Our dealers want a surveillance drone for fire services, forestry and border patrols: one that takes off and lands vertically, then flies as a fixed-wing aeroplane. It has to stay up three hours and carry 1 kg of payload. The standard camera looks straight down, runs on 12 V and has four M3 holes on a 52 mm square. Customers all own six-cell lithium chargers, so it's 22.2 V nominal, and I want cruise at no more than 220 W with the electronics on.

It travels in an estate car, so it must come apart without tools into pieces no longer than 1.4 m. Rigged, keep it inside 2.7 m span and 1.5 m length, propellers included, and under 12 kg all-up with the payload. Crews will launch from clearings in a 10 m/s wind, in steady rain, anywhere from -10 to 40 °C, and set it down on hard ground at up to 1 m/s. A dealer should be able to change any motor with hand tools.

We'd build about 100 a year. This is a premium product, so flight time and repair come before price, but I don't want something hand-built for weeks. We have a good general workshop: lathes, mills, routers, laser cutting, sheet metal and welding, thermoforming, several kinds of printer, a paint booth and an electronics bench. Laminating, castings, mouldings, extrusions and circuit boards come from outside suppliers we know well. Tell me early if any of the numbers look shaky.

## Design

**Two ways of flying, one point of balance**

I design the structure and the lift for the limit of 12 kg, and expect 9 kg plus 1 kg of payload. Hover at 12 kg takes 29.4 N from each of four rotors. With 14.5 inch propellers (0.107 m² each) the ideal power is 4 × 312 W. At half that efficiency it is 2.5 kW, more than ten times the cruise allowance, so hover must be short.

The first choice is whether the lift rotors also drive it forward. Tilting two of them saves a motor, but a propeller that lifts well is flat. At 5.5 inches of pitch it must turn 8,600 rpm just to keep pace with 20 m/s, and my lift motors stop at 8,500. So I keep four fixed lift rotors and add a pusher with 10 inches of pitch. A propeller on the nose would put the nose's airspeed probe in its wash.

The centre of mass must suit both modes. The middle of the rotors lies at y = 432, about 32% of the wing's mean chord. The heaviest unit, the 3.05 kg battery, sits 196 mm ahead of that, with the image computer and radio in the nose, to balance the tail and pusher.

The wing spans 2,400 mm with 0.43 m², chord 229 mm at the root and 131 mm where the tip begins. At 10 kg and 20 m/s it needs a lift coefficient of 0.93, so I don't make it smaller. A conventional tail needs three panels, joints and plugs; a V-tail needs two. Each panel rises 35°.

**What the motors must give**

The lift propellers take about 17 N mm of torque a newton, so hover at 12 kg needs 0.50 N m, just the motors' rating; at 10 kg it is 0.42. The pack is held to 200 A, or 4.4 kW, which lifts (4.4/2.5)^⅔ = 1.5 times 12 kg. Near empty, at 19.2 V, 3.8 kW lifts 1.3 times.

Drag torque alone gives weak yaw in wind. I lean the rotors outward by 4°: a newton of thrust, 316 mm from the middle, then adds 22 N mm to the 17. Front left and rear right must turn clockwise from above, or the two nearly cancel.

In cruise the pusher's shaft takes about 165 W, or 0.26 N m at 6,000 rpm, against 0.6 rated. An aileron of 544 × 40 mm at 30 m/s needs about 0.14 N m with a hinge coefficient of 0.3. A ruddervator needs half that. Each servo gives 0.5 N m continuously through levers of equal length.

**Arms and wings that come off by hand**

The rotors stand on 20 × 18 mm carbon tubes that plug into an aluminium socket under each wing. Fixed booms would make each wing panel an awkward cross in the car. A threaded collar draws each arm home, and a key at a different angle on each station stops an arm going into the wrong place. At the motor's peak of 1 N m a rotor pulls 59 N, 223 mm from the front tube's root: 13.2 N m over 270 mm³ is 49 MPa, before the local rise at the dowel hole.

Each wing slides onto a 20 mm carbon joiner. An 8 mm pin in its root sets the incidence, and a sprung plunger holds it. In a 3 g pull-up at 12 kg the joiner carries 78 N m at the root, 217 MPa. The 14 × 12 mm spar is worse off where the root tube ends: 42 N m over 124 mm³ gives 340 MPa if the skins carry nothing. They do carry a share, but I want a proof load before the first flight.

**Skins that grow and tubes that don't**

A set has 14 shells. Bought laminates would be lighter and stiffer, but every shell is hours of lay-up. I vacuum-form them in ASA in hollow tools, trim them on the router, and let plywood and carbon carry the loads. The ribs and most of the fuselage's frames are laser-cut birch plywood, which needs no tooling at 100 a year. Saddles, servo frames and pods are printed in ASA; most thin covers and fairings are printed in resin. The booms' joints and the motor mounts are turned or milled aluminium.

ASA grows 0.09 mm a metre and kelvin; carbon hardly does. From the boom saddle to the outer rib, 546 mm, that is 2.5 mm over 50 K. So the skins are tied to the wing's spar only at the saddle, and the ribs slide on it.

The payload bay opens 233 mm of belly, just where the tail's bending comes forward. Two plywood keels run past it to the mid frame, each with two carbon strips of 8 × 2 mm. The bay itself drops off on four sprung latches, with the camera on gel dampers inside.

**Touching down on a tail**

The main leg is one bent strip of 7075-T6, 24 × 5 mm at the clamps. Holes there would sit where it bends most, so two bars clamp it against rubber. At 1.3 m/s I estimate 450 N on each foot: 450 × 96 / 100 mm³ = 432 MPa against a yield of 503.

The spread pusher reaches 10 mm below the feet. Taller legs would cost mass and drag, so its blades fold aft on springs when it stops, and the autopilot starts it only above 2 m.

**Wiring, building, mending**

The 42 Ah pack feeds one power board through an anti-spark plug, which is also the isolator. The heavy leads are 8 AWG from the pack, 12 AWG to the pusher and 14 AWG to each lift controller. Each wing has one blind-mate plug for power and signals, and no cable runs outside.

The keels, main frames, trays and boards go together first, then the two fuselage halves close over them. Wings are built on the spar and closed by the upper skin. That buries the wing's probe hoses and the compass, and the power board's heavy leads are soldered before closing, so those are bench repairs. Motors are not. A lift motor comes out after its propeller, three pod screws, four motor screws and three bullet plugs; the pusher after its propeller, a cowl on two screws, a plate on three and the vent panel on four, behind which its leads unplug.

**Check against the brief**

- Three hours: 660 Wh of cruise and three minutes of hover at 93 A (103 Wh) leave 18% of 932 Wh. To be tested, as it hangs on the next line.
- 220 W in cruise: to be tested, and my shakiest number. With 26 W for electronics and a 65% drive, 126 W is left, or 6.3 N at 20 m/s. That asks for a lift-to-drag ratio of 15.6 with booms and stopped rotors in the wind. I still have to add up the drag, piece by piece.
- 1 kg of payload: lift met. The dampers hold by adhesive alone, to be tested at that mass.
- Camera and 22.2 V: met; it looks straight down, on four M3 screws in a 52 mm square and a 12 V rail, and the pack has six cells.
- Under 12 kg: 10 kg with payload, an estimate until weighed.
- Span 2.4 m of 2.7: met. Length about 1.33 m of 1.5, with blades in their worst positions: met.
- Apart without tools, pieces under 1.4 m: met; the longest is the fuselage with its blades folded, 1.25 m.
- 10 m/s wind: to be tested. The tail's volume is small in yaw, about 0.014, so its stability must be worked out before release, and the panels enlarged if it falls short.
- Rain: not met yet. The back is sealed and the belly drains, but its cooling slots, up to 6 mm wide, are open to spray and need baffles, which aren't in the model yet.
- -10 to 40 °C: to be tested. The ribs have the travel. At -10 °C the wing's skins shrink 0.8 mm between root and saddle, so the joiner has 1.5 mm of room at each end; with 0.5 mm the roots could stand off. A 1 mm foam pad in that room lets the joiner slide only 0.5 mm either way, and gives the last 0.3 mm. The bonds and the pack's capacity in the cold need tests.
- 1 m/s touchdown: to be tested. With both feet down the leg has margin; one foot alone takes more than 450 N, and I have yet to work out the leg's stress then. If one main foot lands first at 1.3 m/s, I estimate 39 MPa in the skin at the tail vent's corners against 42, and ASA is weaker at 40 °C. The vent backing must be thickened there, and drop tests come early.
- Motors changed with hand tools: met.
- 100 a year: suits these processes. Price and hours of assembly: not costed.

design.py (build123d, millimetres) builds the pieces and their assembly, and ends with product, the parts list, where each made piece names the folder of its shop programs. Its other words: bodies: what moves as one, the first standing still; joins: how the copies of a body hold; joints: a tree, each at 0 in the pose drawn; loops: pins that close a linkage; cables: drawn only; order: each copy with the way it comes from, and how far; show: about six seconds of the product at work; yearly: how many are made in a year; spec: the ratings, loads, sizes and flows of such a product; drives: what moves each axis; tools: tool points with their payload; balances: it walks, flies, swims or balances. Part 1 of 5:

FILE: design.py
"""240: a lift-plus-cruise VTOL survey aeroplane. The nose points to -y, the left wing to +x."""

import functools
import math
from typing import NamedTuple

from build123d import *


# ---------------------------------------------------------------- sizes

HULL_SKIN, FOIL_SKIN = 1.3, 1.1
CROWN = (30, 150, 0.08)  # first and last y of the wing's crown, and the allowance there for the free side of the formed sheet
PLY = 3
BOND, FOIL_BOND = 0.15, 0.19  # glue line under the fuselage's skin, and under those of wing and tail
FIT = 0.1  # glue line round a tube, a tab or a plug
PARTING = 0.09  # half of the glue line between two formed halves
SEAM = 0.6  # gap round a hatch
DRAFT = 0.025  # lean of the fuselage halves from their parting

HULL = [  # y, half width, belly, back, widest line, fullness below and above it
    (14, 0, 154, 154, 154, 2, 2),
    (35, 31, 126, 184, 154, 2.1, 2.1),
    (70, 50, 115, 203, 158, 2.2, 2.2),
    (120, 66, 109, 221, 164, 2.3, 2.3),
    (190, 80, 106, 236, 173, 2.45, 2.4),
    (270, 87, 104, 245, 182, 2.6, 2.4),
    (360, 88, 103, 251, 189, 2.6, 2.4),
    (470, 85, 103, 254, 191, 2.6, 2.7),
    (590, 77, 105, 240, 190, 2.6, 2.5),
    (720, 65, 108, 220, 178, 2.55, 2.3),
    (850, 52, 112, 207, 169, 2.45, 2.3),
    (980, 41, 118, 197, 163, 2.3, 2.2),
    (1080, 31, 127, 189, 161, 2.1, 2.1),
    (1132, 24, 137, 185, 161, 2, 2),
]
NOSE_Y, CONE_END_Y, THRUST_Z = HULL[0][0], HULL[-1][0], HULL[-1][4]
CORNER = 8  # of the openings in the fuselage

# Battery hatch and avionics hatch: each in the plane of its seam
HATCH = Location((0, 92, 181), (8.5, 0, 0))
HATCH_LENGTH, HATCH_WAY, KEEPER = 253, (46.1, 242), 4  # the opening within the gasket
LID = Location((0, 392, 246.5), (-3, 0, 0))
LID_LENGTH, LID_SCREWS = 170, [(x, y) for y in (13, 146) for x in (36, -36)]
ANTENNA_AT, BUTTON_AT, LID_PAD = 70, 112, 11.5  # along the lid; height of their seats
ANTENNA_STUD, ANTENNA_PANEL = 11, 2.5  # SMA: 6.5 of thread stands free below the nut
GASKET, GASKET_GAP, LID_STOP = 1.5, 1, 6.5
BAY_Y, BAY_TOP, BAY_CORNER = (347, 580), 189, 12
LATCH_LENGTH, LATCH_SIDE, LATCH_PIN, LATCH_PIN_LENGTH, LATCH_THROW = 42, 8, 12, 16, 5
BAY_LATCHES, BAY_LATCH_Z = (80.5, 70), 183.5  # x of the front and the rear pair
HATCH_LATCH_Z, BRIDGE_LATCH = 20.5, (0, 339, 241.5)
BRIDGE_PIN_Y = BRIDGE_LATCH[1] + LATCH_PIN + LATCH_THROW / 2

# Frames, keels and trays
STOP_Y, GEAR_FRAME_Y, BAY_FRAMES_Y, BRACE_Y, MID_FRAME_Y, FIREWALL_Y = 135.5, 236.5, (344.5, 582.5), 676, 791.5, 1082
KEEL_X, KEEL_TOP, KEEL_NECK, KEEL_SLOT, KEEL_SLOT_Z = 47.5, 175, 210, (46, 26), 188
LONGERON, KEEL_BEAM = (2, 8, 340), (152, 209)  # two carbon strips on each keel carry the tail past the payload bay; the keel's lower and upper edge there
BATTERY_TRAY_Z, LOWER_TRAY_Z, NOSE_TRAY_Z, NOSE_REST_Y = 124.5, 161.5, 147, 52.5
BATTERY_TABS, LOWER_TABS, TAB = (206, 315), (385, 470, 550), 20
BATTERY, BATTERY_Y, STRAPS_Y, STRAP = (88, 186, 87), 236, (182, 230), (20, 1.2)
BATTERY_SOCKET, BATTERY_POLES = (42, 26, 20), (10.5, -10.5)  # QS10, facing left: width, depth, height
BATTERY_SOCKET_AT, PACK_LEADS = (-13, 36), (63, 192)  # x of its face and y of its middle; x and z where the bay's front frame grips the leads
BULKHEAD_SCREWS, BULKHEAD_PAD = [(18, 177), (-18, 177)], 3
BOARD, BOARD_Y, BOARD_THICKNESS, BOARD_POST = (86, 96), 398, 2, 6
BOARD_HOLES = [(x, y) for y in (-43.5, 43.5) for x in (38.5, -38.5)]
BOARD_INLET, BOARD_LIFT, BOARD_PUSHER = [(12, -35), (26, -35)], {"front": (25, 22), "rear": (25, 32)}, (0, 36)  # where the heavy leads are soldered in
LIFT_PITCH, PUSHER_PITCH = 7.2, 12  # of their pads
BOARD_RAILS = {"left servo": (37, 4), "right servo": (-37, 4), "payload": (37, -16), "avionics": (-37, -16), "sense": (-37, -32)}
PAYLOAD_SOCKET, PAYLOAD_SOCKET_AT = (12, 12, 7), (37, 408)  # under the lower tray, facing aft: its size, and x and y of its face
UPPER_TRAY_Y, UPPER_POST = 510, 25
UPPER_HOLES = [(x, y) for y in (-56, 56) for x in (37, -37)]
COMPUTER, COMPUTER_Y, COMPUTER_HOLES = (60, 72, 22), 92, [(x, y) for y in (-30, 30) for x in (24, -24)]
RADIO, RADIO_Y, COMPUTER_PLUGS_Y, DAMPER = (38, 72, 16), 100, 75, 5
RADIO_JACKS, RADIO_JACK = (-4, -12), (4, 4)  # x of the two aerial jacks; their diameter and length
AERIAL, NOSE_AERIAL, TAIL_AERIAL = (8, 50, 1), (39, 156), (-39, 168)  # upright dipoles behind the plastic skin: y and z in the nose, x and z on the mid frame
NOSE_WAY = 30  # width of the slots for the leads to the nose
PUSHER_CONTROLLER, PUSHER_CONTROLLER_AT, TIES_Y, TIE = (32, 70, 10), Location((0, 887, 121.8), (2.2, 0, 0)), (-29, 29), (2.5, 1)
SEAM_STRIP, SEAM_STRIPS = (20, 1), {"Nose seam strip": (138, 234, -1), "Belly seam strip": (585, 789, -1), "Back seam strip": (585, 789, 1), "Tail seam strip": (794, 965, 1)}  # first and last y, up or down
SOCKET_WAY = (44, 18, 8)  # in the skin behind each wing socket: length, height, corners
FIREWALL, MOTOR_PLATE, PLATE_SCREW_RADIUS, PLATE_SCREW_TURNS = 2 * PLY, 3, 24.5, (0, 180, 270)
COWL_Y, COWL_SCREWS, COWL_OUTLET = (1093, CONE_END_Y - 1), [(x, 1089) for x in (7, -7)], (22, 1097, 1110)  # the cowl comes off for the pusher motor's screws
CAMERA_Y, CAMERA_DECK_Z, BEZEL = 478, 114.5, 66
CAMERA_HOLES = [(x, y) for y in (-26, 26) for x in (26, -26)]

# Legs
GEAR_Y, GEAR_SEAT, GEAR_FLAT, GEAR_ANGLE, GEAR_LEG = 276, 102.8, 30, 49, 108
GEAR_SHEET, GEAR_BEND, GEAR_WIDTHS, SHOE = 5, 25, (24, 12), 6.5
GEAR_CUSHION, GEAR_CLAMP, GEAR_CLAMP_X, GEAR_SCREW_Y = (12, 2.5), (8, 3), 26, 16.5  # width and thickness of the rubber over the leg, and of the bar under it
GEAR_TOP = GEAR_SEAT - 0.8 * GEAR_CUSHION[1]  # the rubber is squeezed by a fifth
GEAR_SCREWS = [(x, y) for y in (-GEAR_SCREW_Y, GEAR_SCREW_Y) for x in (GEAR_CLAMP_X, -GEAR_CLAMP_X)]
GEAR_BULGE = (3.6, 50, 19, 38)  # depth, x of its crown, spread across and along
TAIL_FOOT = Location((0, 1021, 119.3), (4.3, 0, 0))  # top of the tail leg's flange
TAIL_FLANGE, TAIL_LEG_SHEET, TAIL_LEG_TIP = (20, 46, 3), 5, 1082
TAIL_SCREWS = [(x, y) for y in (-17, 17) for x in (6.2, -6.2)]
TAIL_WAY, TAIL_CHEEK = (38, 17, THRUST_Z - 16), (2.5, 158)  # the cable slot in both tail frames: width, height, z; thickness and top of the cheeks between them

# Panels under the nose and the tail: width, first and last y, screws
PROBE_PANEL = (60, 46, 134, [(x, y) for x0, y in ((20, 54), (25, 128)) for x in (x0, -x0)])
VENT_PANEL = (62, 829, 945, [(x, y) for y in (835, 939) for x in (25, -25)])
PROBE_CUT, VENT_CUT = ((60, 120.8), (118, 112.5)), ((836, 115.6), (938, 120.2))  # upper edges of the openings behind them
PROBE_Z, RANGEFINDER_Y, RANGEFINDER_HOLE, SCOOP_Y = 111.5, 980, 20.5, (1049, 1112)


class Foil(NamedTuple):
    """A lifting surface in its own frame: x along the span, y along the chord, z normal to it."""

    sweep: float  # of the leading edge, mm a mm
    chord: float  # at x = 0
    rake: float  # of the trailing edge, mm a mm
    thickness: float
    camber: float
    root: float
    knee: float  # where the skins end and the tip begins
    end: float
    curl: float  # how far the tip's leading edge turns aft
    flap: tuple  # the control surface's inner and outer end
    horn: float
    hinge_z: float
    hinges: tuple  # from the middle of the rear spar
    bay: tuple  # the servo's opening, from the horn and the hinge line: x0, x1, y0, y1
    spar: tuple  # y, z, diameter
    pin: tuple  # y, z, diameter
    plug: tuple  # y, z, width, height


WING = Foil(0.021, 238, -0.075, 0.13, 0.04, 92, 1120, 1200, 100, (615, 1159), 812, 4.6, (-225, -75, 75, 225), (-66, 22, -66, -10.5), (66, 6.5, 14), (165, 7.5, 8), (112, 8.5, 36, 13))
TAIL = Foil(0.243, 177, 0.018, 0.11, 0, 54, 300, 361, 86, (66, 311), 146, 0, (-100, -33, 33, 100), (-43, 20, -72, -10.5), (62, 0, 8), (122, 0, 6), (92, 0, 11, 5))
# One pin-out for plug and socket, along the chord and up from the middle. The sensor has the four front pins, and the servo rail the four rear ones: the inner two for the servo, the outer two for the lamp
WING_POWER = {("front", 1): -7.5, ("front", -1): -2.5, ("rear", 1): 2.5, ("rear", -1): 7.5}  # by rotor and pole
WING_SIGNALS = {"sensor": (-14.75, 0), "front throttle": (-11, -2.5), "rear throttle": (-11, 2.5), "aileron": (11, 2.5), "rail": (14.75, 0)}
TAIL_PINS, SIGNAL_PITCH = {"signal": -2.5, "plus": 0, "minus": 2.5}, 2.5
WING_AT = Location((0, 362, 225.5), (-3.8, 0, 0))
TAIL_AT = Location((0, 906, THRUST_Z), (0, -35, 0))
FLAP_CHORD, FLAP_GAP, FLAP_BEVEL, REAR_SPAR = 40, 0.4, 2.2, (-8.2, -2.2)
SERVO_AHEAD, SERVO_ARM, HORN_X, HORN_SHEET = 47, 13.5, -3.75, 2.5  # servo shaft ahead of the hinge; both levers
SERVO_LUGS = [(-23, -58.5), (-23, -21.5)]
SERVO_SCOOP = (-34, -52, -29, 5.5, 4)  # on the right aileron's cover: x, first and last y, half width, depth
JOINER, SLEEVE, JOINER_END, REDUCER = 20, 22, 288.5, (290, 360)
JOINER_PAD = (19, 15, 1)  # outside, bore, thickness: soft, as the skins shrink in the cold and draw the reducers toward the joiner
WING_RIBS, TAIL_RIBS = {"root": 95, "inner": 230, "middle": 500, "aileron": 611, "servo": 735, "outer": 925, "tip": 1020}, {"root": 55.5, "outer": 172}
# The skins grow 0.09 mm a metre and kelvin, and carbon doesn't: only the saddle is bonded to the spar, and the ribs slide on it
SLIDE, ROOT_TUBE_START = 0.2, WING.root + 1
NOSE_LAP, NOSE_STRIP = 11, 0.8  # a strip inside each leading edge joins the two skins: its depth and thickness
CONTROLLER_BAY, CONTROLLERS_X = (243, 357, 84, 140), (273, 327)
SPAR_TIP = (8, 20, 3, 12)  # the outer rib is too shallow for the spar, and slides on this stub: its diameter; the lengths of plug, collar and stub
PITOT_X, PLUNGER_X, CATCH_X = 766, 85, 46
SENSOR, WING_SENSOR, BARB_PITCH = (18, 14, 6), (36, 4.3), 2.8  # an airspeed sensor, its place in the root rib, and its twin hose
COMPASS, COMPASS_SEAT = (16, 12, 5), (43, 4)  # on the right aileron rib, 230 from the nearest motor lead
LAMP, LAMP_RADIUS, LAMP_ANGLE = (1166, 22), 38, 123

# Booms and rotors
BOOM_X, BOOM_Z, ROTORS_Y, CANT = 379, 207, (116, 749), 4
SOCKET_Y, SOCKET_LENGTH, SOCKET, SOCKET_BORE, SOCKET_THREAD = 474, 264, 25, 22.2, 19
SADDLE, SADDLE_LENGTH, SADDLE_LEDGE = 28, 228, 3.5
SADDLE_BLEND = (20, 180, 7)  # the fillet between pylon and wing: first and last y, radius
ARM, FERRULE_SPIGOT, FERRULE_END, FERRULE_FLANGE, KEY_AT = 20, 32, 52, (23.6, 3), 19
KEY_TURNS = (0, 90, 180, 270)  # from the top, one for each station: an arm mates only in its own socket
ARM_PIN_AT, MOUNT_PIN_AT = 44, 38.5  # dowels through the arm's wall: from the joint, and from the motor's axis
PLUG_PIN_AT, SOCKET_PIN_AT = 27.5, 39  # dowels that clock the arm's plug, and its socket with the boom socket, from the joint
COLLAR, COLLAR_Z, COLLAR_EARS = 29.5, (-17, 16), (20, 4)  # ears: the gap between them, and their height
MOUNT, MOUNT_Z, MOUNT_SHOULDER, MOUNT_SPIGOT, MOUNT_NECK, POD_VENT = 32, (-9, -5), 27.5, 22, 9, 38
LEAD_SLOT, PHASE_PITCH = (12, 5), 3.6  # three 14 AWG phases lie abreast
BULLET, BULLET_Y, BULLET_RISE = (5, 8, 14), 48.5, 1  # diameter, lengths of plug and socket; where they part, from the motor's axis; height of the bundle's middle
POD_SCREWS, POD_FLANGE = [(15, 24), (-15, 24), (0, -28.5)], 2  # from above
PUSHER_HUB, SPINNER, SPINNER_LENGTH, BACKPLATE = 10, 48, 34, 2
PUSHER_PIVOT, PUSHER_SHANK, PUSHER_FOLD = 18, 8, 53  # radius of the blades' pins, their width there, and how far they fold aft


class Motor(NamedTuple):
    bell: float
    height: float
    stator: float
    stack: float
    shaft: float
    bearing: tuple  # outside, width
    circle: float
    screw: float


LIFT_MOTOR, PUSHER_MOTOR = Motor(46, 30, 40, 14, 4, (9, 4), 25, 3), Motor(42, 45, 35, 20, 6, (13, 5), 30, 4)
MOTOR_BASE, PUSHER_STUD, HUB_PIVOT, HUB_HEIGHT = 5, 24, 24, 9.5
LIFT_BLADE = [(28, 11, 0, 0.45), (38, 16, 20, 0.25), (46, 24, 22, 0.13), (58, 37, 20, 0.08), (85, 30, 15, 0.08), (130, 20, 11, 0.09), (184, 11, 8, 0.1)]  # radius, chord, angle, thickness
PUSHER_BLADE = [(25, 9, 44, 0.6), (31, 20, 47, 0.26), (37, 31, 45, 0.14), (50, 36, 38, 0.1), (80, 34, 28, 0.09), (125, 25, 19, 0.09), (171, 13, 14, 0.1)]
POD = [(-11.8, 21, 0.55), (-8, 25.6, 0.83), (-4, 27.5, 0.96), (0, 28, 1), (8, 27.2, 0.66), (16, 26, 0.27), (23, 25.2, 0)]  # z, half width, share of nose and tail
POD_ENDS = {"front": (6, 24), "rear": (34, 17)}  # beyond the half width: away from the boom, toward it

LOW, HIGH = (Align.CENTER, Align.CENTER, Align.MIN), (Align.CENTER, Align.CENTER, Align.MAX)


# ---------------------------------------------------------------- helpers


def rod(start, way, d, length):
    return Solid.make_cylinder(d / 2, length, Plane(start, z_dir=way))


def block(x0, x1, y0, y1, z0, z1):
    return Solid.make_box(x1 - x0, y1 - y0, z1 - z0, Plane((x0, y0, z0)))


def spot(frame, *point):
    return (frame * Pos(*point)).position


def heading(frame, *way):
    return spot(frame, *way) - frame.position


def standing(point, way):
    return Plane(point, z_dir=way).location


def flipped(point):
    return Vector(-Vector(point).X, Vector(point).Y, Vector(point).Z)


def across(place, own="x"):
    """The place of the right-hand copy: the piece is mirrored in, or symmetric about, its own x, y or z."""
    plane = Plane(place)
    return Plane(flipped(plane.origin), flipped(plane.x_dir) * (-1 if own == "x" else 1), flipped(plane.z_dir) * (-1 if own == "z" else 1)).location


def both(*places, own="x"):
    """Left and right copies in turn: odd numbers are on the left."""
    return [copy for place in places for copy in (place, across(place, own))]


def other_hand(part):
    with BuildPart() as twin:
        add(part.mirror(Plane.YZ))
    return twin.part


def sheet(sketch, thickness=PLY):
    """A flat piece about its middle plane."""
    with BuildPart() as flat:
        extrude(sketch, amount=thickness / 2, both=True)
    return flat.part


def turned(*outline):
    """A piece from its half section, (radius, z) round the outline."""
    with BuildPart() as part:
        with BuildSketch(Plane.XZ):
            Polygon(*outline, align=None)
        revolve(axis=Axis.Z)
    return part.part


def tube(outside, bore, length):
    with BuildPart() as part:
        with BuildSketch():
            Circle(outside / 2)
            Circle(bore / 2, mode=Mode.SUBTRACT)
        extrude(amount=length)
    return part.part


def curve(points):
    return Edge.make_spline([Vector(p) for p in points], parameters=list(range(len(points))))


def between(first, second):
    """The face between two curves that run the same way."""
    return Face(Wire([curve(first), Edge.make_line(first[-1], second[-1]), curve(second[::-1]), Edge.make_line(second[0], first[0])]))


# ---------------------------------------------------------------- the fuselage's form


def hull_row(y):
    """The rows of HULL, smoothly between their stations."""
    knots, rows, at = [math.sqrt(r[0] - NOSE_Y) for r in HULL], [r[1:] for r in HULL], math.sqrt(max(y - NOSE_Y, 1e-6))
    k = min(sum(t <= at for t in knots) - 1, len(knots) - 2)

    def slopes(i):
        a, b = max(i - 1, 0), min(i + 1, len(knots) - 1)
        if i in (a, b):
            return [(q - p) / (knots[b] - knots[a]) for p, q in zip(rows[a], rows[b])]
        h0, h1 = knots[i] - knots[a], knots[b] - knots[i]
        return [((q - p) / h0 * h1 + (r - q) / h1 * h0) / (h0 + h1) for p, q, r in zip(rows[a], rows[i], rows[b])]

    h = knots[k + 1] - knots[k]
    t = (at - knots[k]) / h
    return [(1 + 2 * t) * (1 - t) ** 2 * a + t * (1 - t) ** 2 * h * p + t * t * (3 - 2 * t) * b + t * t * (t - 1) * h * q for a, b, p, q in zip(rows[k], rows[k + 1], slopes(k), slopes(k + 1))]


@functools.cache
def inset_row(y, inset):
    half, belly, back, mid, below, above = hull_row(y)
    lean = math.atan((hull_row(y + 0.01)[0] - half) / 0.01)
    side = inset * math.cos(lean)
    return y + inset * math.sin(lean), half - side, belly + side, back - side, mid, below, above


def bulge(x, y):
    """The belly swells toward the corners of the main leg."""
    depth, crown, wide, long = GEAR_BULGE
    return depth * math.exp(-(((abs(x) - crown) / wide) ** 2) - ((y - GEAR_Y) / long) ** 2)


def in_hull(point, inset):
    x, y, z = abs(point.X), point.Y, point.Z
    _, half, belly, back, mid, below, above = inset_row(2 * y - inset_row(y, inset)[0], inset)
    high, power, rise = (back - mid, above, z - mid) if z > mid else (mid - belly, below, mid - z - bulge(x, y))
    return (x / half) ** power + (abs(rise) / (high - DRAFT * x)) ** power < 1


def reach(start, way, inset=0.0):
    """From a point inside the fuselage to its surface."""
    start, way, near, far = Vector(start), Vector(way).normalized(), 0, 130
    while far - near > 0.002:
        middle = (near + far) / 2
        near, far = (middle, far) if in_hull(start + way * middle, inset) else (near, middle)
    return start + way * near


def on_belly(x, y, inset=0.0):
    """A place on the belly, with its z pointing out of the skin."""
    here, aside, aft = (reach((x + dx, y + dy, 150), (0, 0, -1), inset) for dx, dy in ((0, 0), (math.copysign(1, x), 0), (0, 1)))
    return standing(here, (aft - here).cross(aside - here) * math.copysign(1, x))


def hull_section(y, inset):
    at, half, belly, back, mid, below, above = inset_row(y, inset)
    points = []
    for k in range(25):
        turn = math.pi * (k / 24 - 0.5)
        power, high = (below, mid - belly) if turn < 0 else (above, back - mid)
        c, s = math.cos(turn) * (0 < k < 24), math.sin(turn)
        full = (c**power + abs(s) ** power) ** (-1 / power)
        x = half * c * full
        points.append(Vector(x, at, mid + (high - DRAFT * x) * s * full - bulge(x, at) * (turn < 0)))
    ways = [Vector(1, 0, DRAFT) * (points[1] - points[0]).length, Vector(-1, 0, DRAFT) * (points[-1] - points[-2]).length]
    side = Edge.make_spline(points, ways, parameters=list(range(25)), scale=False)
    return Wire([side, side.mirror(Plane.YZ)])


@functools.cache
def hull(inset=0.0, past=0):
    """The fuselage as one solid, smaller by inset; past lengthens it at the open tail."""
    shares = [math.sin(0.012 + 1.48 * k / 48) ** 2 for k in range(49)]  # close together at both ends
    return Solid.make_loft([hull_section(NOSE_Y + (CONE_END_Y + past - NOSE_Y) * share / shares[-1], inset) for share in shares])


@functools.cache
def hull_shell():
    return hull() - hull(HULL_SKIN, 2)


INSIDE = HULL_SKIN + BOND
NOTCHES = {  # openings as seen from the side: the frame of the seam, its length, the corners' radius, up or down
    "hatch": (HATCH, HATCH_LENGTH, CORNER, 1),
    "lid": (LID, LID_LENGTH, CORNER, 1),
    "bay": (Pos(0, BAY_Y[0], BAY_TOP), BAY_Y[1] - BAY_Y[0], BAY_CORNER, -1),
    **{name: (Location((0, *a), (math.degrees(math.atan2(b[1] - a[1], b[0] - a[0])), 0, 0)), math.dist(a, b), CORNER, -1) for name, (a, b) in (("probe", PROBE_CUT), ("vent", VENT_CUT))},
}


def notch(name, gap=0.0):
    """The room of an opening, right across the fuselage, in the frame of its seam."""
    _, length, radius, way = NOTCHES[name]
    with BuildPart() as room:
        with BuildSketch(Plane.YZ):
            with Locations((length / 2, way * 60)):
                RectangleRounded(length - 2 * gap, 120 - 2 * gap, radius - gap)
        extrude(amount=110, both=True)
    return room.part


def frame_at(y):
    return Plane.XZ.offset(-y).location


def frame_face(place, centre, thickness=PLY, inset=INSIDE):
    """The inside of the fuselage in the plane of a frame, which is parallel to x; centre is a height within it."""
    half = []
    for k in range(25):
        turn = math.pi * (k / 24 - 0.5)
        way = (math.cos(turn) * (0 < k < 24), math.sin(turn))
        starts = [spot(place, 0, centre, side * thickness / 2) for side in (1, -1)]
        far = min((reach(start, heading(place, *way, 0), inset) - start).length for start in starts)
        half.append((far * way[0], centre + far * way[1]))
    side = Edge.make_spline([Vector(p) for p in half], [Vector(1, DRAFT), Vector(-1, DRAFT)])
    return Face(Wire([side, side.mirror(Plane.YZ)]))


def deck_face(place, y0, y1, heights, inset=INSIDE):
    """The inside of the fuselage in a plane that runs along it."""
    stations = [y0 + (y1 - y0) * k / 12 for k in range(13)]
    edge = [(min(reach(spot(place, 0, y, z), (1, 0, 0), inset).X for z in heights), y) for y in stations]
    return between([(-x, y) for x, y in edge], edge)


def belly_patch(outline, outer, inner):
    """A piece of the belly between two depths."""
    return (Solid.extrude(outline.face().moved(Pos(0, 0, 90)), (0, 0, 62)) & hull(outer)) - hull(inner)


# ---------------------------------------------------------------- the form of wing and tail


def leading(foil, x):
    turn = max(x - foil.knee, 0) / (foil.end - foil.knee)
    return foil.sweep * x + foil.curl * (1 - math.sqrt(1 - turn**2))


def trailing(foil, x):
    return foil.chord + foil.rake * x


def ordinate(foil, x, share, side):
    """A NACA four-digit section with a blunt trailing edge; side is 1 above and -1 below."""
    chord = trailing(foil, x) - leading(foil, x)
    half = 5 * foil.thickness * (0.2969 * share**0.5 - 0.126 * share - 0.3516 * share**2 + 0.2843 * share**3 - 0.1036 * share**4)
    return Vector(x, leading(foil, x) + share * chord, 4 * foil.camber * share * (1 - share) * chord + side * (half * chord + (FOIL_SKIN + BOND) * share))


def depth_at(foil, x, y, side, inset):
    """How far an inner face lies under the surface."""
    y0, y1, allowance = CROWN
    y1 = min(y1, trailing(foil, x) - FLAP_CHORD)
    return inset + allowance * math.sin(math.pi * (y - y0) / (y1 - y0)) if foil is WING and side > 0 and inset and y0 < y < y1 else inset


def surface(foil, x, side, inset=0.0):
    """Points from the leading to the trailing edge."""
    along = lambda u: ordinate(foil, x, 1 - math.cos(min(max(u, 0), 1) * math.pi / 2), side)
    ways = [Vector(0, 0, side)] + [(along(k / 24 + 1e-4) - along(k / 24 - 1e-4)).normalized() for k in range(1, 25)]
    return [along(k / 24) + Vector(0, way.Z, -way.Y) * side * depth_at(foil, x, along(k / 24).Y, side, inset) for k, way in enumerate(ways)]


def height(foil, x, y, side, inset=0.0):
    share = (y - leading(foil, x)) / (trailing(foil, x) - leading(foil, x))
    here, on = (ordinate(foil, x, share + step, side) for step in (0, 1e-4))
    return here.Z - side * depth_at(foil, x, y, side, inset) * math.hypot(1, (on.Z - here.Z) / (on.Y - here.Y))


WITHIN = FOIL_SKIN + FOIL_BOND


def foil_wire(foil, x, flare=0.0, at=None):
    """The whole section; flare swells it where it runs into the fuselage."""
    nose, tail = leading(foil, x), trailing(foil, x)
    sides = []
    for side in (1, -1):
        swell = 0.25 if side > 0 and foil.camber else 0.8
        shares = [(p, (p.Y - nose) / (tail - nose)) for p in surface(foil, x, side)]
        sides.append([Vector(x if at is None else at, p.Y + flare * (2.3 * s - 1), p.Z + side * swell * flare * math.sqrt(s * (1.1 - s)) * 1.8) for p, s in shares])
    return Wire([curve(sides[0]), Edge.make_line(sides[0][-1], sides[1][-1]), curve(sides[1][::-1])])


def core_face(foil, x, y0, y1, upper=(1, WITHIN), lower=(-1, WITHIN)):
    """The section between y0 and y1, bounded by two surfaces, each a side and a depth below it."""
    stations = [y0 + (y1 - y0) * (k / 14) ** 1.5 for k in range(15)]
    return between(*([Vector(x, y, height(foil, x, y, *bound)) for y in stations] for bound in (upper, lower)))


def core(foil, x0, x1, y0, y1, **bounds):
    return Solid.make_loft([core_face(foil, x, y0, y1, **bounds).outer_wire() for x in (x0, x1)], True)


def skin(foil, x0, x1, side):
    strips = []
    for x in (x0, x1):
        lift = Vector(0, 0, side * PARTING)
        outer, inner = ([points[0] + lift, points[1] + lift, *points[2:]] for points in (surface(foil, x, side, depth) for depth in (0, FOIL_SKIN)))
        strips.append(between(outer, inner).outer_wire())
    return Solid.make_loft(strips, True)


def control(foil):
    """The frame of a control: on the hinge line at the horn, with x along the hinge."""
    return Location((foil.horn, trailing(foil, foil.horn) - FLAP_CHORD, foil.hinge_z), (0, 0, math.degrees(math.atan(foil.rake))))


def from_horn(foil, x):
    return (x - foil.horn) * math.hypot(1, foil.rake)


def control_height(foil, x, y, side, inset=0.0):
    at = spot(control(foil), x, y, 0)
    return height(foil, at.X, min(at.Y, trailing(foil, at.X) - 0.1), side, inset) - foil.hinge_z


def rear_spar_span(foil):
    return from_horn(foil, foil.flap[0]), from_horn(foil, foil.knee) - 1


def hinge_stations(foil):
    return [sum(rear_spar_span(foil)) / 2 + x for x in foil.hinges]


def flap_span(foil):
    return from_horn(foil, foil.flap[0]) + FLAP_GAP, from_horn(foil, foil.flap[1]) - FLAP_GAP * (2.5 if foil is WING else 1)


def flap_room(foil):
    return block(from_horn(foil, foil.flap[0]) - 2 * FLAP_GAP, from_horn(foil, foil.flap[1]) + 2 * FLAP_GAP, -FLAP_GAP, 60, -40, 40).moved(control(foil))


def opening(place, bounds, grow=0.0):
    """The outline of a covered opening, in the plane z = 0 of the surface."""
    x0, x1, y0, y1 = bounds
    with BuildSketch() as outline:
        RectangleRounded(x1 - x0 + 2 * grow, y1 - y0 + 2 * grow, 4 + grow)
    return outline.sketch.face().moved(Pos(0, 0, -place.position.Z) * place * Pos((x0 + x1) / 2, (y0 + y1) / 2))


def through(face):
    return Solid.extrude(face.moved(Pos(0, 0, -40)), (0, 0, 80))


def cover_screws(foil, place, bounds):
    """Where the heads of a cover's four screws bear, square to the skin."""
    places = []
    for y in (bounds[2] + 4.5, bounds[3] - 4.5):
        for x in (bounds[0] + 4.5, bounds[1] - 4.5):
            at = spot(place, x, y, 0)
            z, aft = (height(foil, at.X, at.Y + step, -1) for step in (0, 1))
            places.append(standing((at.X, at.Y, z - 0.02), (0, aft - z, -1)))
    return places


def rib_at(x):
    return Plane.YZ.offset(x).location


JOINER_AT, PIN_AT = (spot(WING_AT, 0, *row[:2]) for row in (WING.spar, WING.pin))


# ---------------------------------------------------------------- fuselage shells


def gear_screws():
    return [Location((x, GEAR_Y + y, GEAR_TOP - GEAR_SHEET - GEAR_CLAMP[1]), (180, 0, 0)) for x, y in GEAR_SCREWS]


def tail_leg_screws():
    return [TAIL_FOOT * Location((x, y, -TAIL_FLANGE[2]), (180, 0, 0)) for x, y in TAIL_SCREWS]


@functools.cache
def panel_screws(name):
    return [on_belly(x, y, -1.15) for x, y in {"probe": PROBE_PANEL, "vent": VENT_PANEL}[name][3]]


@functools.cache
def cowl_screws():
    ways = [(y, Vector(x, 0, 26)) for x, y in COWL_SCREWS]
    return [standing(reach((0, y, THRUST_Z), way, -0.05), way.normalized() + (0, 0.075, 0)) for y, way in ways]


def shell_holes():
    """The drilled holes of the left half: a point on the skin, the way out of it, the diameter."""
    span, down = heading(TAIL_AT, 1, 0, 0), Vector(0, 0, -1)
    holes = [(reach(at, (1, 0, 0)), Vector(1, 0, 0), d) for at, d in ((JOINER_AT, SLEEVE + 0.5), (PIN_AT, WING.pin[2] + 0.5))]
    holes += [(reach(spot(TAIL_AT, 0, y, 0), span), span, d) for y, d in ((TAIL.spar[0], TAIL.spar[2] + 0.5), (TAIL.pin[0], TAIL.pin[2] + 0.5), (TAIL.plug[0], 8))]
    holes += [(reach((0, BRIDGE_PIN_Y, 200), -down), -down, 8.5), (reach((0, RANGEFINDER_Y, 150), down), down, RANGEFINDER_HOLE)]
    for place, d in [(p, 3.4) for p in gear_screws() + tail_leg_screws()] + [(p, 2.6) for p in panel_screws("probe") + panel_screws("vent") + cowl_screws()]:
        if place.position.X > 0:
            way = heading(place, 0, 0, 1)
            holes.append((reach(spot(place, 0, 0, -20), way), way, d))
    return holes


@functools.cache
def make_fuselage_left():
    with BuildPart() as half:
        add(hull_shell())
        split(bisect_by=Plane.YZ.offset(PARTING))
        split(bisect_by=Plane(frame_at(COWL_Y[0])))
        with BuildSketch(Plane(WING_AT * rib_at(0))):
            with Locations(WING.plug[:2]):
                RectangleRounded(*SOCKET_WAY)
        extrude(amount=WING.root, mode=Mode.SUBTRACT)
        add([notch(name).moved(NOTCHES[name][0]) for name in NOTCHES], mode=Mode.SUBTRACT)
        add([rod(at - way * 14, way, d, 28) for at, way, d in shell_holes()], mode=Mode.SUBTRACT)
    return half.part


def make_fuselage_right():
    return other_hand(make_fuselage_left())


def seam_strip(name):
    """Both halves lap over it."""
    (wide, thick), (y0, y1, way) = SEAM_STRIP, SEAM_STRIPS[name]
    arc = lambda y, inset: [reach((wide * (k / 8 - 0.5), y, THRUST_Z), (0, 0, way), inset) for k in range(9)]
    with BuildPart() as strip:
        add(Solid.make_loft([between(arc(y, INSIDE), arc(y, INSIDE + thick)).outer_wire() for y in [y0 + (y1 - y0) * k / 12 for k in range(13)]], True))
    return strip.part


def make_nose_seam_strip():
    return seam_strip("Nose seam strip")


def make_belly_seam_strip():
    return seam_strip("Belly seam strip")


def make_back_seam_strip():
    return seam_strip("Back seam strip")


def make_tail_seam_strip():
    return seam_strip("Tail seam strip")


def make_tail_cowl():
    """Its spigot centres it, and two screws hold its tongue under the back."""
    (seam, end), (wide, y0, y1) = COWL_Y, COWL_OUTLET
    collar = lambda inset: Solid.extrude(frame_face(frame_at(seam + 2), THRUST_Z, 0, inset).moved(frame_at(seam + 2)), (0, -4.8, 0))
    with BuildPart() as cowl:
        add(hull_shell() & block(-40, 40, seam + 0.2, end, 100, 200))
        add((hull(1) & block(-40, 40, seam + 0.2, seam + 2, 100, 200)) - collar(INSIDE + 1.4))
        add(collar(INSIDE + 0.2) - collar(INSIDE + 1.4))
        add((hull(INSIDE) & block(-11, 11, FIREWALL_Y + FIREWALL / 2 + 0.5, seam + 2, THRUST_Z, 200)) - rod((0, FIREWALL_Y, THRUST_Z), (0, 1, 0), PUSHER_MOTOR.bell + 2.6, 20))
        add(screw_holes(cowl_screws(), PILOT), mode=Mode.SUBTRACT)
        with BuildSketch(Plane.XY.offset(120)):
            with Locations((0, (y0 + y1) / 2)):
                RectangleRounded(wide, y1 - y0, 3)  # into the scoop
        extrude(amount=22, mode=Mode.SUBTRACT)
    return cowl.part


HATCH_PIN = LATCH_LENGTH - LATCH_PIN - 4 - LATCH_THROW / 2  # ahead of the gasket: rain that gets in here drains at the seam


def make_battery_hatch():
    with BuildPart() as hatch:
        add(hull_shell().moved(HATCH.inverse()))
        add(notch("hatch", SEAM), mode=Mode.INTERSECT)
        add(rod((0, HATCH_PIN, 0), (0, 0, 1), 8.5, 60), mode=Mode.SUBTRACT)  # for the latch's pin
    return hatch.part


BAY_NOSES = (BAY_FRAMES_Y[0] - PLY / 2 + LATCH_LENGTH, BAY_FRAMES_Y[1] + PLY / 2 - LATCH_LENGTH)
BAY_SLOTS = (BAY_NOSES[0] - LATCH_PIN - LATCH_THROW / 2, BAY_NOSES[1] + LATCH_PIN + LATCH_THROW / 2)
BAY_SLOT, BAY_SLOT_Z = 9, BAY_LATCH_Z - 2
BAY_FORMERS_Y = (BAY_NOSES[0] + 0.7 + PLY / 2, BAY_NOSES[1] - 0.7 - PLY / 2)


def make_payload_bay():
    with BuildPart() as bay:
        add(hull_shell())
        add(notch("bay", SEAM).moved(NOTCHES["bay"][0]), mode=Mode.INTERSECT)
        add([block(-110, 110, y - BAY_SLOT / 2, y + BAY_SLOT / 2, BAY_SLOT_Z, 200) for y in BAY_SLOTS], mode=Mode.SUBTRACT)  # for the latches' pins
        add(rod((0, CAMERA_Y, 90), (0, 0, 1), BEZEL + 2 * FIT, 40), mode=Mode.SUBTRACT)
    return bay.part


def make_avionics_hatch():
    seats = [(ANTENNA_PANEL, ANTENNA_AT, 29, 6.5, 14), (4, BUTTON_AT, 15, 7.1, 10)]  # thickness, y, pad, hole, room below
    with BuildPart() as lid:
        add(hull().moved(LID.inverse()))
        add(notch("lid", SEAM), mode=Mode.INTERSECT)
        with BuildPart(mode=Mode.PRIVATE) as room:
            add(hull(HULL_SKIN, 2).moved(LID.inverse()))
            with BuildSketch(Plane.XY.offset(-1)):
                add(lid_opening())
                with Locations(*[(0, seat[1]) for seat in seats]):
                    Circle(6.2, mode=Mode.SUBTRACT)
            extrude(amount=30, mode=Mode.INTERSECT)
        add(room.part, mode=Mode.SUBTRACT)
        add([rod((0, y, LID_PAD - 5), (0, 0, 1), d, 5) for _, y, d, _, _ in seats])
        add([rod((x, y, SEAM - GASKET_GAP), (0, 0, 1), LID_STOP, 2 * GASKET_GAP) for x, y in LID_SCREWS])  # stops: they set the gasket's squeeze
        add([rod((0, y, -1), (0, 0, 1), d, 30) for _, y, _, d, _ in seats], mode=Mode.SUBTRACT)
        add([rod((0, y, LID_PAD - thick), (0, 0, -1), d, 12) for thick, y, _, _, d in seats], mode=Mode.SUBTRACT)
        with Locations(*[(x, y, 2.6) for x, y in LID_SCREWS]):
            Cylinder(1.7, 20, mode=Mode.SUBTRACT)
            Cylinder(3.3, 20, align=LOW, mode=Mode.SUBTRACT)
    return lid.part


@functools.cache
def lid_opening():
    with BuildSketch() as way:
        with Locations((0, LID_LENGTH / 2)):
            RectangleRounded(76, LID_LENGTH - 30, 6)
        with Locations(*LID_SCREWS):
            Circle(6, mode=Mode.SUBTRACT)
    return way.sketch


def make_avionics_sill():
    with BuildSketch() as outline:
        add(deck_face(LID, -4, LID_LENGTH + 4, [SEAM - GASKET_GAP]))
        add(lid_opening(), mode=Mode.SUBTRACT)
        with Locations(*LID_SCREWS):
            Circle(2 + FIT, mode=Mode.SUBTRACT)
    return sheet(outline.sketch)


def make_avionics_gasket():
    with BuildSketch() as outline:
        add(deck_face(LID, CORNER, LID_LENGTH - CORNER, [SEAM], INSIDE + 0.3))
        add(lid_opening(), mode=Mode.SUBTRACT)
        with Locations(*LID_SCREWS):
            Circle(LID_STOP / 2 + FIT, mode=Mode.SUBTRACT)
    return sheet(outline.sketch, GASKET)


def hatch_ring(y0, y1, heights, thickness):
    """A flat ring along the battery hatch's seam."""
    with BuildSketch() as ring:
        add(deck_face(HATCH, y0, y1, heights))
        add(deck_face(HATCH, *HATCH_WAY, [0], 10), mode=Mode.SUBTRACT)
    return sheet(ring.sketch, thickness)


SILL_Z, RIM_Z = SEAM - GASKET_GAP - PLY / 2, SEAM + PLY / 2
HATCH_NOSE, HATCH_END = LATCH_LENGTH - 4, HATCH_LENGTH - SEAM - 0.3 - KEEPER  # the sealed length lies between the two latches


def make_hatch_sill():
    """It is sealed to the frame behind it, so that rain from the rear seam drains out at the sides."""
    return hatch_ring(-1, HATCH_LENGTH + 0.2, [SILL_Z - PLY / 2, SILL_Z + PLY / 2], PLY)


def make_hatch_gasket():
    return hatch_ring(HATCH_NOSE, HATCH_END, [0, 9], GASKET)


def make_hatch_rim():
    return hatch_ring(HATCH_NOSE, HATCH_END, [SEAM, SEAM + PLY], PLY)


NOSE_FRAME, LATCH_POST = HATCH * frame_at(-4 + PLY / 2), HATCH * frame_at(HATCH_NOSE - 4)
HATCH_FORMERS = [HATCH * frame_at(y) for y in (HATCH_WAY[0] - PLY / 2, HATCH_END - PLY / 2)]
HATCH_KEEPERS = [HATCH * frame_at(y) for y in (HATCH_WAY[0] - PLY - KEEPER / 2, HATCH_END + KEEPER / 2)]


def hatch_former(place):
    """It closes the hatch's end from the rim up."""
    with BuildSketch() as former:
        add(frame_face(place, 0))
        with Locations((0, SEAM + PLY)):
            Rectangle(200, 60, align=(Align.CENTER, Align.MIN), mode=Mode.INTERSECT)
    return sheet(former.sketch)


def make_hatch_former_front():
    return hatch_former(HATCH_FORMERS[0])


def make_hatch_former_rear():
    return hatch_former(HATCH_FORMERS[1])


def hatch_keeper(place, bolt):
    """The bolt bears on the foot of its hole, against the gasket."""
    with BuildSketch() as keeper:
        add(frame_face(place, 0, KEEPER))
        with Locations((0, bolt + 10)):
            RectangleRounded(24, 36, 4, mode=Mode.INTERSECT)
        with Locations((0, bolt)):
            Circle(1.85, mode=Mode.SUBTRACT)
    return sheet(keeper.sketch, KEEPER)


def make_hatch_keeper_front():
    return hatch_keeper(HATCH_KEEPERS[0], HATCH_LATCH_Z + 0.3)


def make_hatch_keeper_rear():
    return hatch_keeper(HATCH_KEEPERS[1], spot(HATCH_KEEPERS[1].inverse(), 0, BRIDGE_LATCH[1] - 3.1, BRIDGE_LATCH[2]).Y)


# ---------------------------------------------------------------- frames, keels and trays

KEEL_OUT, KEEL_IN, LATCH_HOLE = KEEL_X + PLY / 2 + FIT, KEEL_X - PLY / 2, LATCH_SIDE + 2 * FIT
KEEL_FOOT, REAR_TAB_Z = BATTERY_TRAY_Z - PLY / 2 - 3, 170
LONGERONS_Z = (KEEL_BEAM[0] + LONGERON[1] / 2, KEEL_BEAM[1] - LONGERON[1] / 2)
BOX_FRONT, BOX_REAR, BAY_FRONT, BAY_REAR = STOP_Y + PLY / 2, BAY_FRAMES_Y[0] - PLY / 2, BAY_FRAMES_Y[0] + PLY / 2, BAY_FRAMES_Y[1] - PLY / 2
BULKHEAD_Y, BRACKETS_Y = BOX_FRONT + PLY / 2, (BAY_NOSES[0] - 4, BAY_NOSES[1] + 4)


def make_nose_frame():
    with BuildSketch() as frame:
        add(frame_face(NOSE_FRAME, -20))
        with Locations((0, SILL_Z - PLY / 2)):
            Rectangle(200, 90, align=(Align.CENTER, Align.MIN), mode=Mode.INTERSECT)
        with Locations((0, HATCH_LATCH_Z)):
            Rectangle(LATCH_HOLE, LATCH_HOLE, mode=Mode.SUBTRACT)
    return sheet(frame.sketch)


def make_latch_post():
    foot = SILL_Z + PLY / 2
    with BuildSketch() as post:
        Polygon((-20, foot), (20, foot), (9, HATCH_LATCH_Z + 9), (-9, HATCH_LATCH_Z + 9), align=None)
        with Locations((0, HATCH_LATCH_Z)):
            Rectangle(LATCH_HOLE, LATCH_HOLE, mode=Mode.SUBTRACT)
    return sheet(post.sketch)


def make_battery_stop():
    with BuildSketch() as frame:
        add(frame_face(frame_at(STOP_Y), 160))
        with Locations((0, 183)):
            Rectangle(200, 90, align=(Align.CENTER, Align.MAX), mode=Mode.INTERSECT)
        with Locations((0, NOSE_TRAY_Z + 3)):
            RectangleRounded(COMPUTER[0] + 3, 43, 2, mode=Mode.SUBTRACT)  # the nose tray slides through
        with Locations(*BULKHEAD_SCREWS):
            Circle(2 + FIT, mode=Mode.SUBTRACT)
        with Locations((0, 119)):
            SlotOverall(NOSE_WAY, 7, mode=Mode.SUBTRACT)  # for the leads to the nose
        with Locations((0, 171)), GridLocations(114, 0, 2, 1):
            RectangleRounded(11, 17, 3, mode=Mode.SUBTRACT)  # the computer's cooling air goes aft beside the keels
    return sheet(frame.sketch)


def make_nose_rest():
    """It takes the tongue of the nose tray, and its post holds an aerial ahead of the computer."""
    with BuildPart() as rest:
        with BuildSketch(frame_at(NOSE_REST_Y)):
            with Locations((0, NOSE_TRAY_Z - 5.5)):
                Rectangle(100, 60, align=(Align.CENTER, Align.MIN))
            with Locations((0, NOSE_TRAY_Z)):
                Rectangle(TAB + 0.8, PLY + 0.5, mode=Mode.SUBTRACT)
        extrude(amount=PLY / 2, both=True)
        add(hull(INSIDE), mode=Mode.INTERSECT)
        y, z = NOSE_AERIAL
        add(block(-AERIAL[0], AERIAL[0], y, NOSE_REST_Y, z + 3, z + 15))
    return rest.part


def make_nose_tray():
    """Computer and radio lie in the nose, so that the aircraft balances at a third of the wing's chord."""
    front, waist, rear, half = NOSE_REST_Y + PLY / 2 + 1, COMPUTER_Y + COMPUTER[1] / 2, BOX_FRONT, COMPUTER[0] / 2
    side = [(TAB / 2 - 3, front - 9), (TAB / 2, front - 5), (TAB / 2, front), (half, front), (half, waist), (TAB, waist), (TAB, rear), (TAB / 2, rear), (TAB / 2, rear + PLY)]
    with BuildSketch() as tray:
        Polygon(*side, *[(-x, y) for x, y in side[::-1]], align=None)
        with Locations(*[(x, COMPUTER_Y + y) for x, y in COMPUTER_HOLES]):
            Circle(1.7, mode=Mode.SUBTRACT)
        with Locations((0, COMPUTER_PLUGS_Y)), GridLocations(2 * half, 0, 2, 1):
            RectangleRounded(20, 14, 2, mode=Mode.SUBTRACT)  # the leads plug in far forward, so that they follow the tray out
    return sheet(tray.sketch)


def bulkhead(screw_hole):
    with BuildSketch() as plate:
        with Locations((0, NOSE_TRAY_Z + 8)):
            RectangleRounded(2 * KEEL_IN - 1, 56, 3)
        with Locations((0, NOSE_TRAY_Z + 14)):
            SlotOverall(56, 16, mode=Mode.SUBTRACT)  # for a finger
        with Locations(*BULKHEAD_SCREWS):
            Circle(screw_hole / 2, mode=Mode.SUBTRACT)
    return plate.sketch


def make_nose_bulkhead():
    with BuildSketch() as plate:
        add(bulkhead(3.4))
        with Locations((0, NOSE_TRAY_Z)):
            Rectangle(TAB + 2 * FIT, PLY + 2 * FIT, mode=Mode.SUBTRACT)
    return sheet(plate.sketch)


def make_battery_pad():
    return sheet(bulkhead(7), BULKHEAD_PAD)


def make_gear_frame():
    with BuildSketch() as frame:
        add(frame_face(frame_at(GEAR_FRAME_Y), 170))
        with Locations((0, 197)):
            Rectangle(200, 120, align=(Align.CENTER, Align.MAX), mode=Mode.INTERSECT)
        with Locations((0, KEEL_FOOT)):
            Rectangle(2 * KEEL_OUT, 120, align=(Align.CENTER, Align.MIN), mode=Mode.SUBTRACT)
        with Locations((0, 168)), GridLocations(130, 0, 2, 1):
            SlotOverall(44, 16, rotation=90, mode=Mode.SUBTRACT)
        with Locations((0, 113)):
            SlotOverall(40, 6, mode=Mode.SUBTRACT)
    return sheet(frame.sketch)


def make_bay_front_frame():
    with BuildSketch() as frame:
        add(frame_face(frame_at(BAY_FRAMES_Y[0]), 180))
        with Locations((0, KEEL_FOOT)):
            Rectangle(2 * KEEL_OUT, 68, align=(Align.CENTER, Align.MIN), mode=Mode.SUBTRACT)
            with GridLocations(2 * KEEL_X, 0, 2, 1):
                Rectangle(PLY + 2 * FIT, KEEL_NECK - KEEL_FOOT + FIT, align=(Align.CENTER, Align.MIN), mode=Mode.SUBTRACT)
        with Locations(PACK_LEADS):
            SlotOverall(12.6, 6.2, rotation=90, mode=Mode.SUBTRACT)  # it grips the pack's leads
        with Locations((0, 190)), GridLocations(62, 0, 2, 1):
            RectangleRounded(22, 40, 9, mode=Mode.SUBTRACT)  # for a key to the power board's screws; they end below the hatch's sill
        with Locations((0, 160)), GridLocations(130, 0, 2, 1):
            SlotOverall(36, 14, rotation=90, mode=Mode.SUBTRACT)
        with Locations((0, 112)):
            SlotOverall(40, 6, mode=Mode.SUBTRACT)
        with Locations((BAY_LATCHES[0], BAY_LATCH_Z), (-BAY_LATCHES[0], BAY_LATCH_Z), (0, BRIDGE_LATCH[2])):
            Rectangle(LATCH_HOLE, LATCH_HOLE, mode=Mode.SUBTRACT)
    return sheet(frame.sketch)


def make_bay_rear_frame():
    with BuildSketch() as frame:
        add(frame_face(frame_at(BAY_FRAMES_Y[1]), 180))
        with Locations((0, 186)):
            RectangleRounded(68, 78, 14, mode=Mode.SUBTRACT)
        with Locations((0, sum(KEEL_BEAM) / 2)), GridLocations(2 * KEEL_X, 0, 2, 1):
            Rectangle(PLY + 2 * FIT, KEEL_BEAM[1] - KEEL_BEAM[0] + 2 * FIT, mode=Mode.SUBTRACT)
        with Locations(*[(0, z) for z in LONGERONS_Z]), GridLocations(2 * KEEL_IN - LONGERON[0], 0, 2, 1):
            Rectangle(LONGERON[0] + 2 * FIT, LONGERON[1] + 2 * FIT, mode=Mode.SUBTRACT)
        with Locations((0, 127)):
            SlotOverall(64, 20, mode=Mode.SUBTRACT)
        with Locations((0, BAY_LATCH_Z)), GridLocations(2 * BAY_LATCHES[1], 0, 2, 1):
            Rectangle(LATCH_HOLE, LATCH_HOLE, mode=Mode.SUBTRACT)
    return sheet(frame.sketch)

def make_mid_frame():
    with BuildSketch() as frame:
        add(frame_face(frame_at(MID_FRAME_Y), 165))
        with Locations((0, 163)):
            Ellipse(34, 36, mode=Mode.SUBTRACT)
        with Locations((0, REAR_TAB_Z)), GridLocations(2 * KEEL_X, 0, 2, 1):
            Rectangle(PLY + 2 * FIT, TAB + 2 * FIT, mode=Mode.SUBTRACT)
    return sheet(frame.sketch)


def make_keel():
    """It runs on through the bay's rear frame to the mid frame: these two take the tail's bending out of the skin."""
    (foot, top), knee, end = KEEL_BEAM, BAY_FRONT + LONGERON[2], MID_FRAME_Y - PLY / 2
    tab = [(end + dy, REAR_TAB_Z + way * (TAB / 2 + shoulder)) for way in (-1, 1) for dy, shoulder in ((0, 3), (0, 0), (PLY + 2, 0))[::-way]]
    with BuildSketch() as keel:
        Polygon((BOX_FRONT, 134), (190, KEEL_FOOT), (BAY_FRONT, KEEL_FOOT), (BAY_FRONT, foot), (knee, foot), *tab, (knee, top), (PIN_AT.Y + 30, top), (PIN_AT.Y + 8, PIN_AT.Z + 4), (PIN_AT.Y - 8, PIN_AT.Z + 4), (500, top), (458, top),
                (JOINER_AT.Y + 13, JOINER_AT.Z + 6), (JOINER_AT.Y - 13, JOINER_AT.Z + 6), (385, 214), (BAY_FRONT, 214), (BAY_FRONT, KEEL_NECK), (BOX_REAR, KEEL_NECK), (260, KEEL_TOP), (BOX_FRONT, KEEL_TOP), align=None)
        for at, d, rim in ((JOINER_AT, SLEEVE, 3), (PIN_AT, WING.pin[2], 4.5)):
            with Locations((at.Y, at.Z)):
                Circle(d / 2 + rim)
                Circle(d / 2 + FIT, mode=Mode.SUBTRACT)
        with Locations((JOINER_AT.Y, JOINER_AT.Z + SLEEVE / 2 + 2.2)):
            Rectangle(20, 2, align=(Align.CENTER, Align.MIN), mode=Mode.SUBTRACT)  # under the avionics sill
        with Locations(*[(y, BATTERY_TRAY_Z) for y in BATTERY_TABS], *[(y, LOWER_TRAY_Z) for y in LOWER_TABS]):
            Rectangle(TAB + 2 * FIT, PLY + 2 * FIT, mode=Mode.SUBTRACT)
        with Locations(*[(y, 152) for y in (190, 250, 305)], *[(y, KEEL_SLOT_Z) for y in (385, 475, 540)]):
            SlotOverall(*KEEL_SLOT, mode=Mode.SUBTRACT)
        with Locations(((BAY_FRAMES_Y[1] + BRACE_Y) / 2, (foot + top) / 2)), GridLocations(38, 0, 2, 1):
            Circle(KEEL_SLOT[1] / 2, mode=Mode.SUBTRACT)
        with Locations((BRACE_Y, (foot + top) / 2)):
            Rectangle(PLY + 2 * FIT, TAB + 2 * FIT, mode=Mode.SUBTRACT)
    return sheet(keel.sketch)


def make_keel_brace():
    """Between keel and skin: it keeps the keel from buckling in a hard landing."""
    with BuildSketch() as brace:
        with Locations((KEEL_X + PLY / 2, sum(KEEL_BEAM) / 2)):
            Rectangle(40, KEEL_BEAM[1] - KEEL_BEAM[0] - 6, align=(Align.MIN, Align.CENTER))
            Rectangle(2 * PLY, TAB)
        add(frame_face(frame_at(BRACE_Y), 180), mode=Mode.INTERSECT)
    return sheet(brace.sketch)


def make_longeron():
    with BuildPart() as strip:
        Box(LONGERON[0], LONGERON[2], LONGERON[1], align=(Align.CENTER, Align.MIN, Align.CENTER))
    return strip.part


def latch_bracket(y, latch):
    """It carries the nose of a bay latch, from the keel and from the skin above the bay."""
    keel, tongue, jaw, out = KEEL_X + PLY / 2, KEEL_SLOT[1] / 2 - FIT, LATCH_HOLE / 2, latch + LATCH_SIDE / 2 - 0.5
    with BuildSketch() as bracket:
        Polygon((keel, 166), (out, 173), (out, BAY_TOP + 1), (95, BAY_TOP + 1), (95, 212), (keel, 212), align=None)
        with Locations((keel, KEEL_SLOT_Z)):
            Rectangle(2 * PLY, 2 * tongue)
        with Locations((latch + 5, BAY_LATCH_Z)):
            Rectangle(2 * jaw + 10, 2 * jaw, mode=Mode.SUBTRACT)
        add(frame_face(frame_at(y), 180), mode=Mode.INTERSECT)
    return sheet(bracket.sketch)


def make_latch_bracket_front():
    return latch_bracket(BRACKETS_Y[0], BAY_LATCHES[0])


def make_latch_bracket_rear():
    return latch_bracket(BRACKETS_Y[1], BAY_LATCHES[1])


def tray_blank(y0, y1, tabs):
    with BuildSketch() as blank:
        with Locations((0, (y0 + y1) / 2)):
            Rectangle(2 * KEEL_IN, y1 - y0)
        with Locations(*[(0, y) for y in tabs]):
            Rectangle(2 * KEEL_IN + 2 * PLY, TAB)
    return blank.sketch


def make_battery_tray():
    with BuildSketch() as tray:
        add(tray_blank(BOX_FRONT, BOX_REAR, BATTERY_TABS))
        with Locations(*[(0, y) for y in STRAPS_Y]), GridLocations(2 * KEEL_IN, 0, 2, 1):
            Rectangle(2 * KEEL_IN - BATTERY[0] + 1, STRAP[0] + 2, mode=Mode.SUBTRACT)  # the straps pass between tray and keel
        with Locations((0, 157), (0, 206), (0, 320)):
            SlotOverall(56, 18, mode=Mode.SUBTRACT)
    return sheet(tray.sketch)


def make_lower_tray():
    with BuildSketch() as tray:
        add(tray_blank(BAY_FRONT, BAY_REAR, LOWER_TABS))
        with Locations(*[(x, BOARD_Y + y) for x, y in BOARD_HOLES], *[(x, UPPER_TRAY_Y + y) for x, y in UPPER_HOLES]):
            Circle(1.7, mode=Mode.SUBTRACT)
        with Locations((0, BOARD_Y), (0, UPPER_TRAY_Y)), GridLocations(22, 0, 3, 1):
            SlotOverall(62, 14, rotation=90, mode=Mode.SUBTRACT)
        with Locations((0, 449)):
            SlotOverall(44, 12, mode=Mode.SUBTRACT)  # for the leads to the nose
    return sheet(tray.sketch)


def make_upper_tray():
    with BuildSketch() as tray:
        RectangleRounded(86, 124, 6)
        with Locations(*UPPER_HOLES):
            Circle(1.7, mode=Mode.SUBTRACT)
        with Locations((0, 0), (31, 0), (-31, 0)):
            SlotOverall(90, 12, rotation=90, mode=Mode.SUBTRACT)
    return sheet(tray.sketch)


def bay_former(y, latch):
    place = frame_at(y)
    with BuildSketch() as former:
        add(frame_face(place, 170, inset=INSIDE + FIT / 2))
        with Locations((0, BAY_TOP - SEAM)):
            Rectangle(200, 120, align=(Align.CENTER, Align.MAX), mode=Mode.INTERSECT)
        with Locations((0, 186)):
            RectangleRounded(2 * latch - 22, 120, 36, mode=Mode.SUBTRACT)
        with Locations((0, BAY_LATCH_Z)), GridLocations(2 * latch, 0, 2, 1):
            Circle(1.65, mode=Mode.SUBTRACT)
        with Locations((0, CAMERA_DECK_Z)):
            Rectangle(TAB + 2 * FIT, PLY + 2 * FIT, mode=Mode.SUBTRACT)
    return sheet(former.sketch)


def make_bay_former_front():
    return bay_former(BAY_FORMERS_Y[0], BAY_LATCHES[0])


def make_bay_former_rear():
    return bay_former(BAY_FORMERS_Y[1], BAY_LATCHES[1])


def make_camera_deck():
    length = BAY_FORMERS_Y[1] - BAY_FORMERS_Y[0] - PLY
    with BuildSketch() as deck:
        add(deck_face(Pos(0, 0, CAMERA_DECK_Z), BAY_FORMERS_Y[0] + PLY / 2, BAY_FORMERS_Y[1] - PLY / 2, [-PLY / 2], INSIDE + 1))
        with Locations((0, sum(BAY_FORMERS_Y) / 2)):
            Rectangle(TAB, length + 2 * PLY)
        with Locations((0, CAMERA_Y)):
            Circle(29.5, mode=Mode.SUBTRACT)
        with Locations((0, 413)):
            SlotOverall(70, 30, mode=Mode.SUBTRACT)
    return sheet(deck.sketch)


def make_camera_plate():
    with BuildSketch() as plate:
        RectangleRounded(70, 92, 6)
        Circle(28.5, mode=Mode.SUBTRACT)
        with Locations(*CAMERA_HOLES):
            Circle(1.7, mode=Mode.SUBTRACT)
    return sheet(plate.sketch, 2)


BEZEL_OUTLINE = [(28.6, 1.5), (30, 0), (BEZEL / 2 - 0.6, 0), (BEZEL / 2, 0.6), (BEZEL / 2, 8), (28.6, 8)]


def make_lens_bezel():
    return turned(*BEZEL_OUTLINE)


def make_firewall():
    with BuildSketch() as wall:
        add(frame_face(frame_at(FIREWALL_Y), THRUST_Z, FIREWALL))
        with Locations((0, THRUST_Z)):
            Circle(PUSHER_MOTOR.circle / 2 + 4.3, mode=Mode.SUBTRACT)  # cooling air, and room for the motor's screws
            with Locations(Rot(0, 0, 225), Rot(0, 0, 315)), Locations((PUSHER_MOTOR.circle / 2 + 3, 0)):
                Circle(5.5, mode=Mode.SUBTRACT)  # for its leads
            with Locations(*[Rot(0, 0, turn) for turn in PLATE_SCREW_TURNS]), Locations((PLATE_SCREW_RADIUS, 0)):
                Circle(2.15, mode=Mode.SUBTRACT)
    return sheet(wall.sketch, FIREWALL)


def make_motor_plate():
    """The pusher motor is screwed to it on the bench, and it to the firewall from behind. Four M4 on a 30 circle."""
    with BuildSketch() as cross:
        Circle(10)
        for turn in range(0, 360, 90):
            far, wide = PLATE_SCREW_RADIUS + 3.2 if turn in PLATE_SCREW_TURNS else PUSHER_MOTOR.circle / 2 + 5.5, 9
            with Locations(Rot(0, 0, turn)):
                RectangleRounded(far, wide, 3, align=(Align.MIN, Align.CENTER))
        Circle(5, mode=Mode.SUBTRACT)
        with PolarLocations(PUSHER_MOTOR.circle / 2, 4):
            Circle(2.25, mode=Mode.SUBTRACT)
        with Locations(*[Rot(0, 0, turn) for turn in PLATE_SCREW_TURNS]), Locations((PLATE_SCREW_RADIUS, 0)):
            Circle(1.7, mode=Mode.SUBTRACT)
    return sheet(cross.sketch, MOTOR_PLATE)


INSERT_BORE = 4  # for M3 heat-set inserts


def make_gear_block():
    top = BATTERY_TRAY_Z - PLY / 2
    with BuildPart() as pad:
        with BuildSketch(Plane.XY.offset(95)):
            with Locations((0, GEAR_Y)):
                RectangleRounded(2 * KEEL_IN - 2, 26, 3)
                RectangleRounded(36, 21, 2, mode=Mode.SUBTRACT)
                with GridLocations(74, 0, 2, 1):
                    RectangleRounded(11, 21, 2, mode=Mode.SUBTRACT)
                with Locations(*GEAR_SCREWS):
                    RectangleRounded(10, 11, 2)
        extrude(amount=top - 95)
        add(hull(INSIDE), mode=Mode.INTERSECT)
        add([rod(p.position, (0, 0, 1), 3.4, 22) for p in gear_screws()], mode=Mode.SUBTRACT)
        add([rod((p.position.X, p.position.Y, GEAR_INSERT_Z), (0, 0, 1), INSERT_BORE, 20) for p in gear_screws()], mode=Mode.SUBTRACT)
        with BuildSketch(frame_at(GEAR_Y)):
            with Locations((0, 113)):
                SlotOverall(NOSE_WAY, 7)  # for the leads to the nose
        extrude(amount=20, both=True, mode=Mode.SUBTRACT)
    return pad.part


GEAR_INSERT_Z, TAIL_INSERT_Z = 112.5, 5
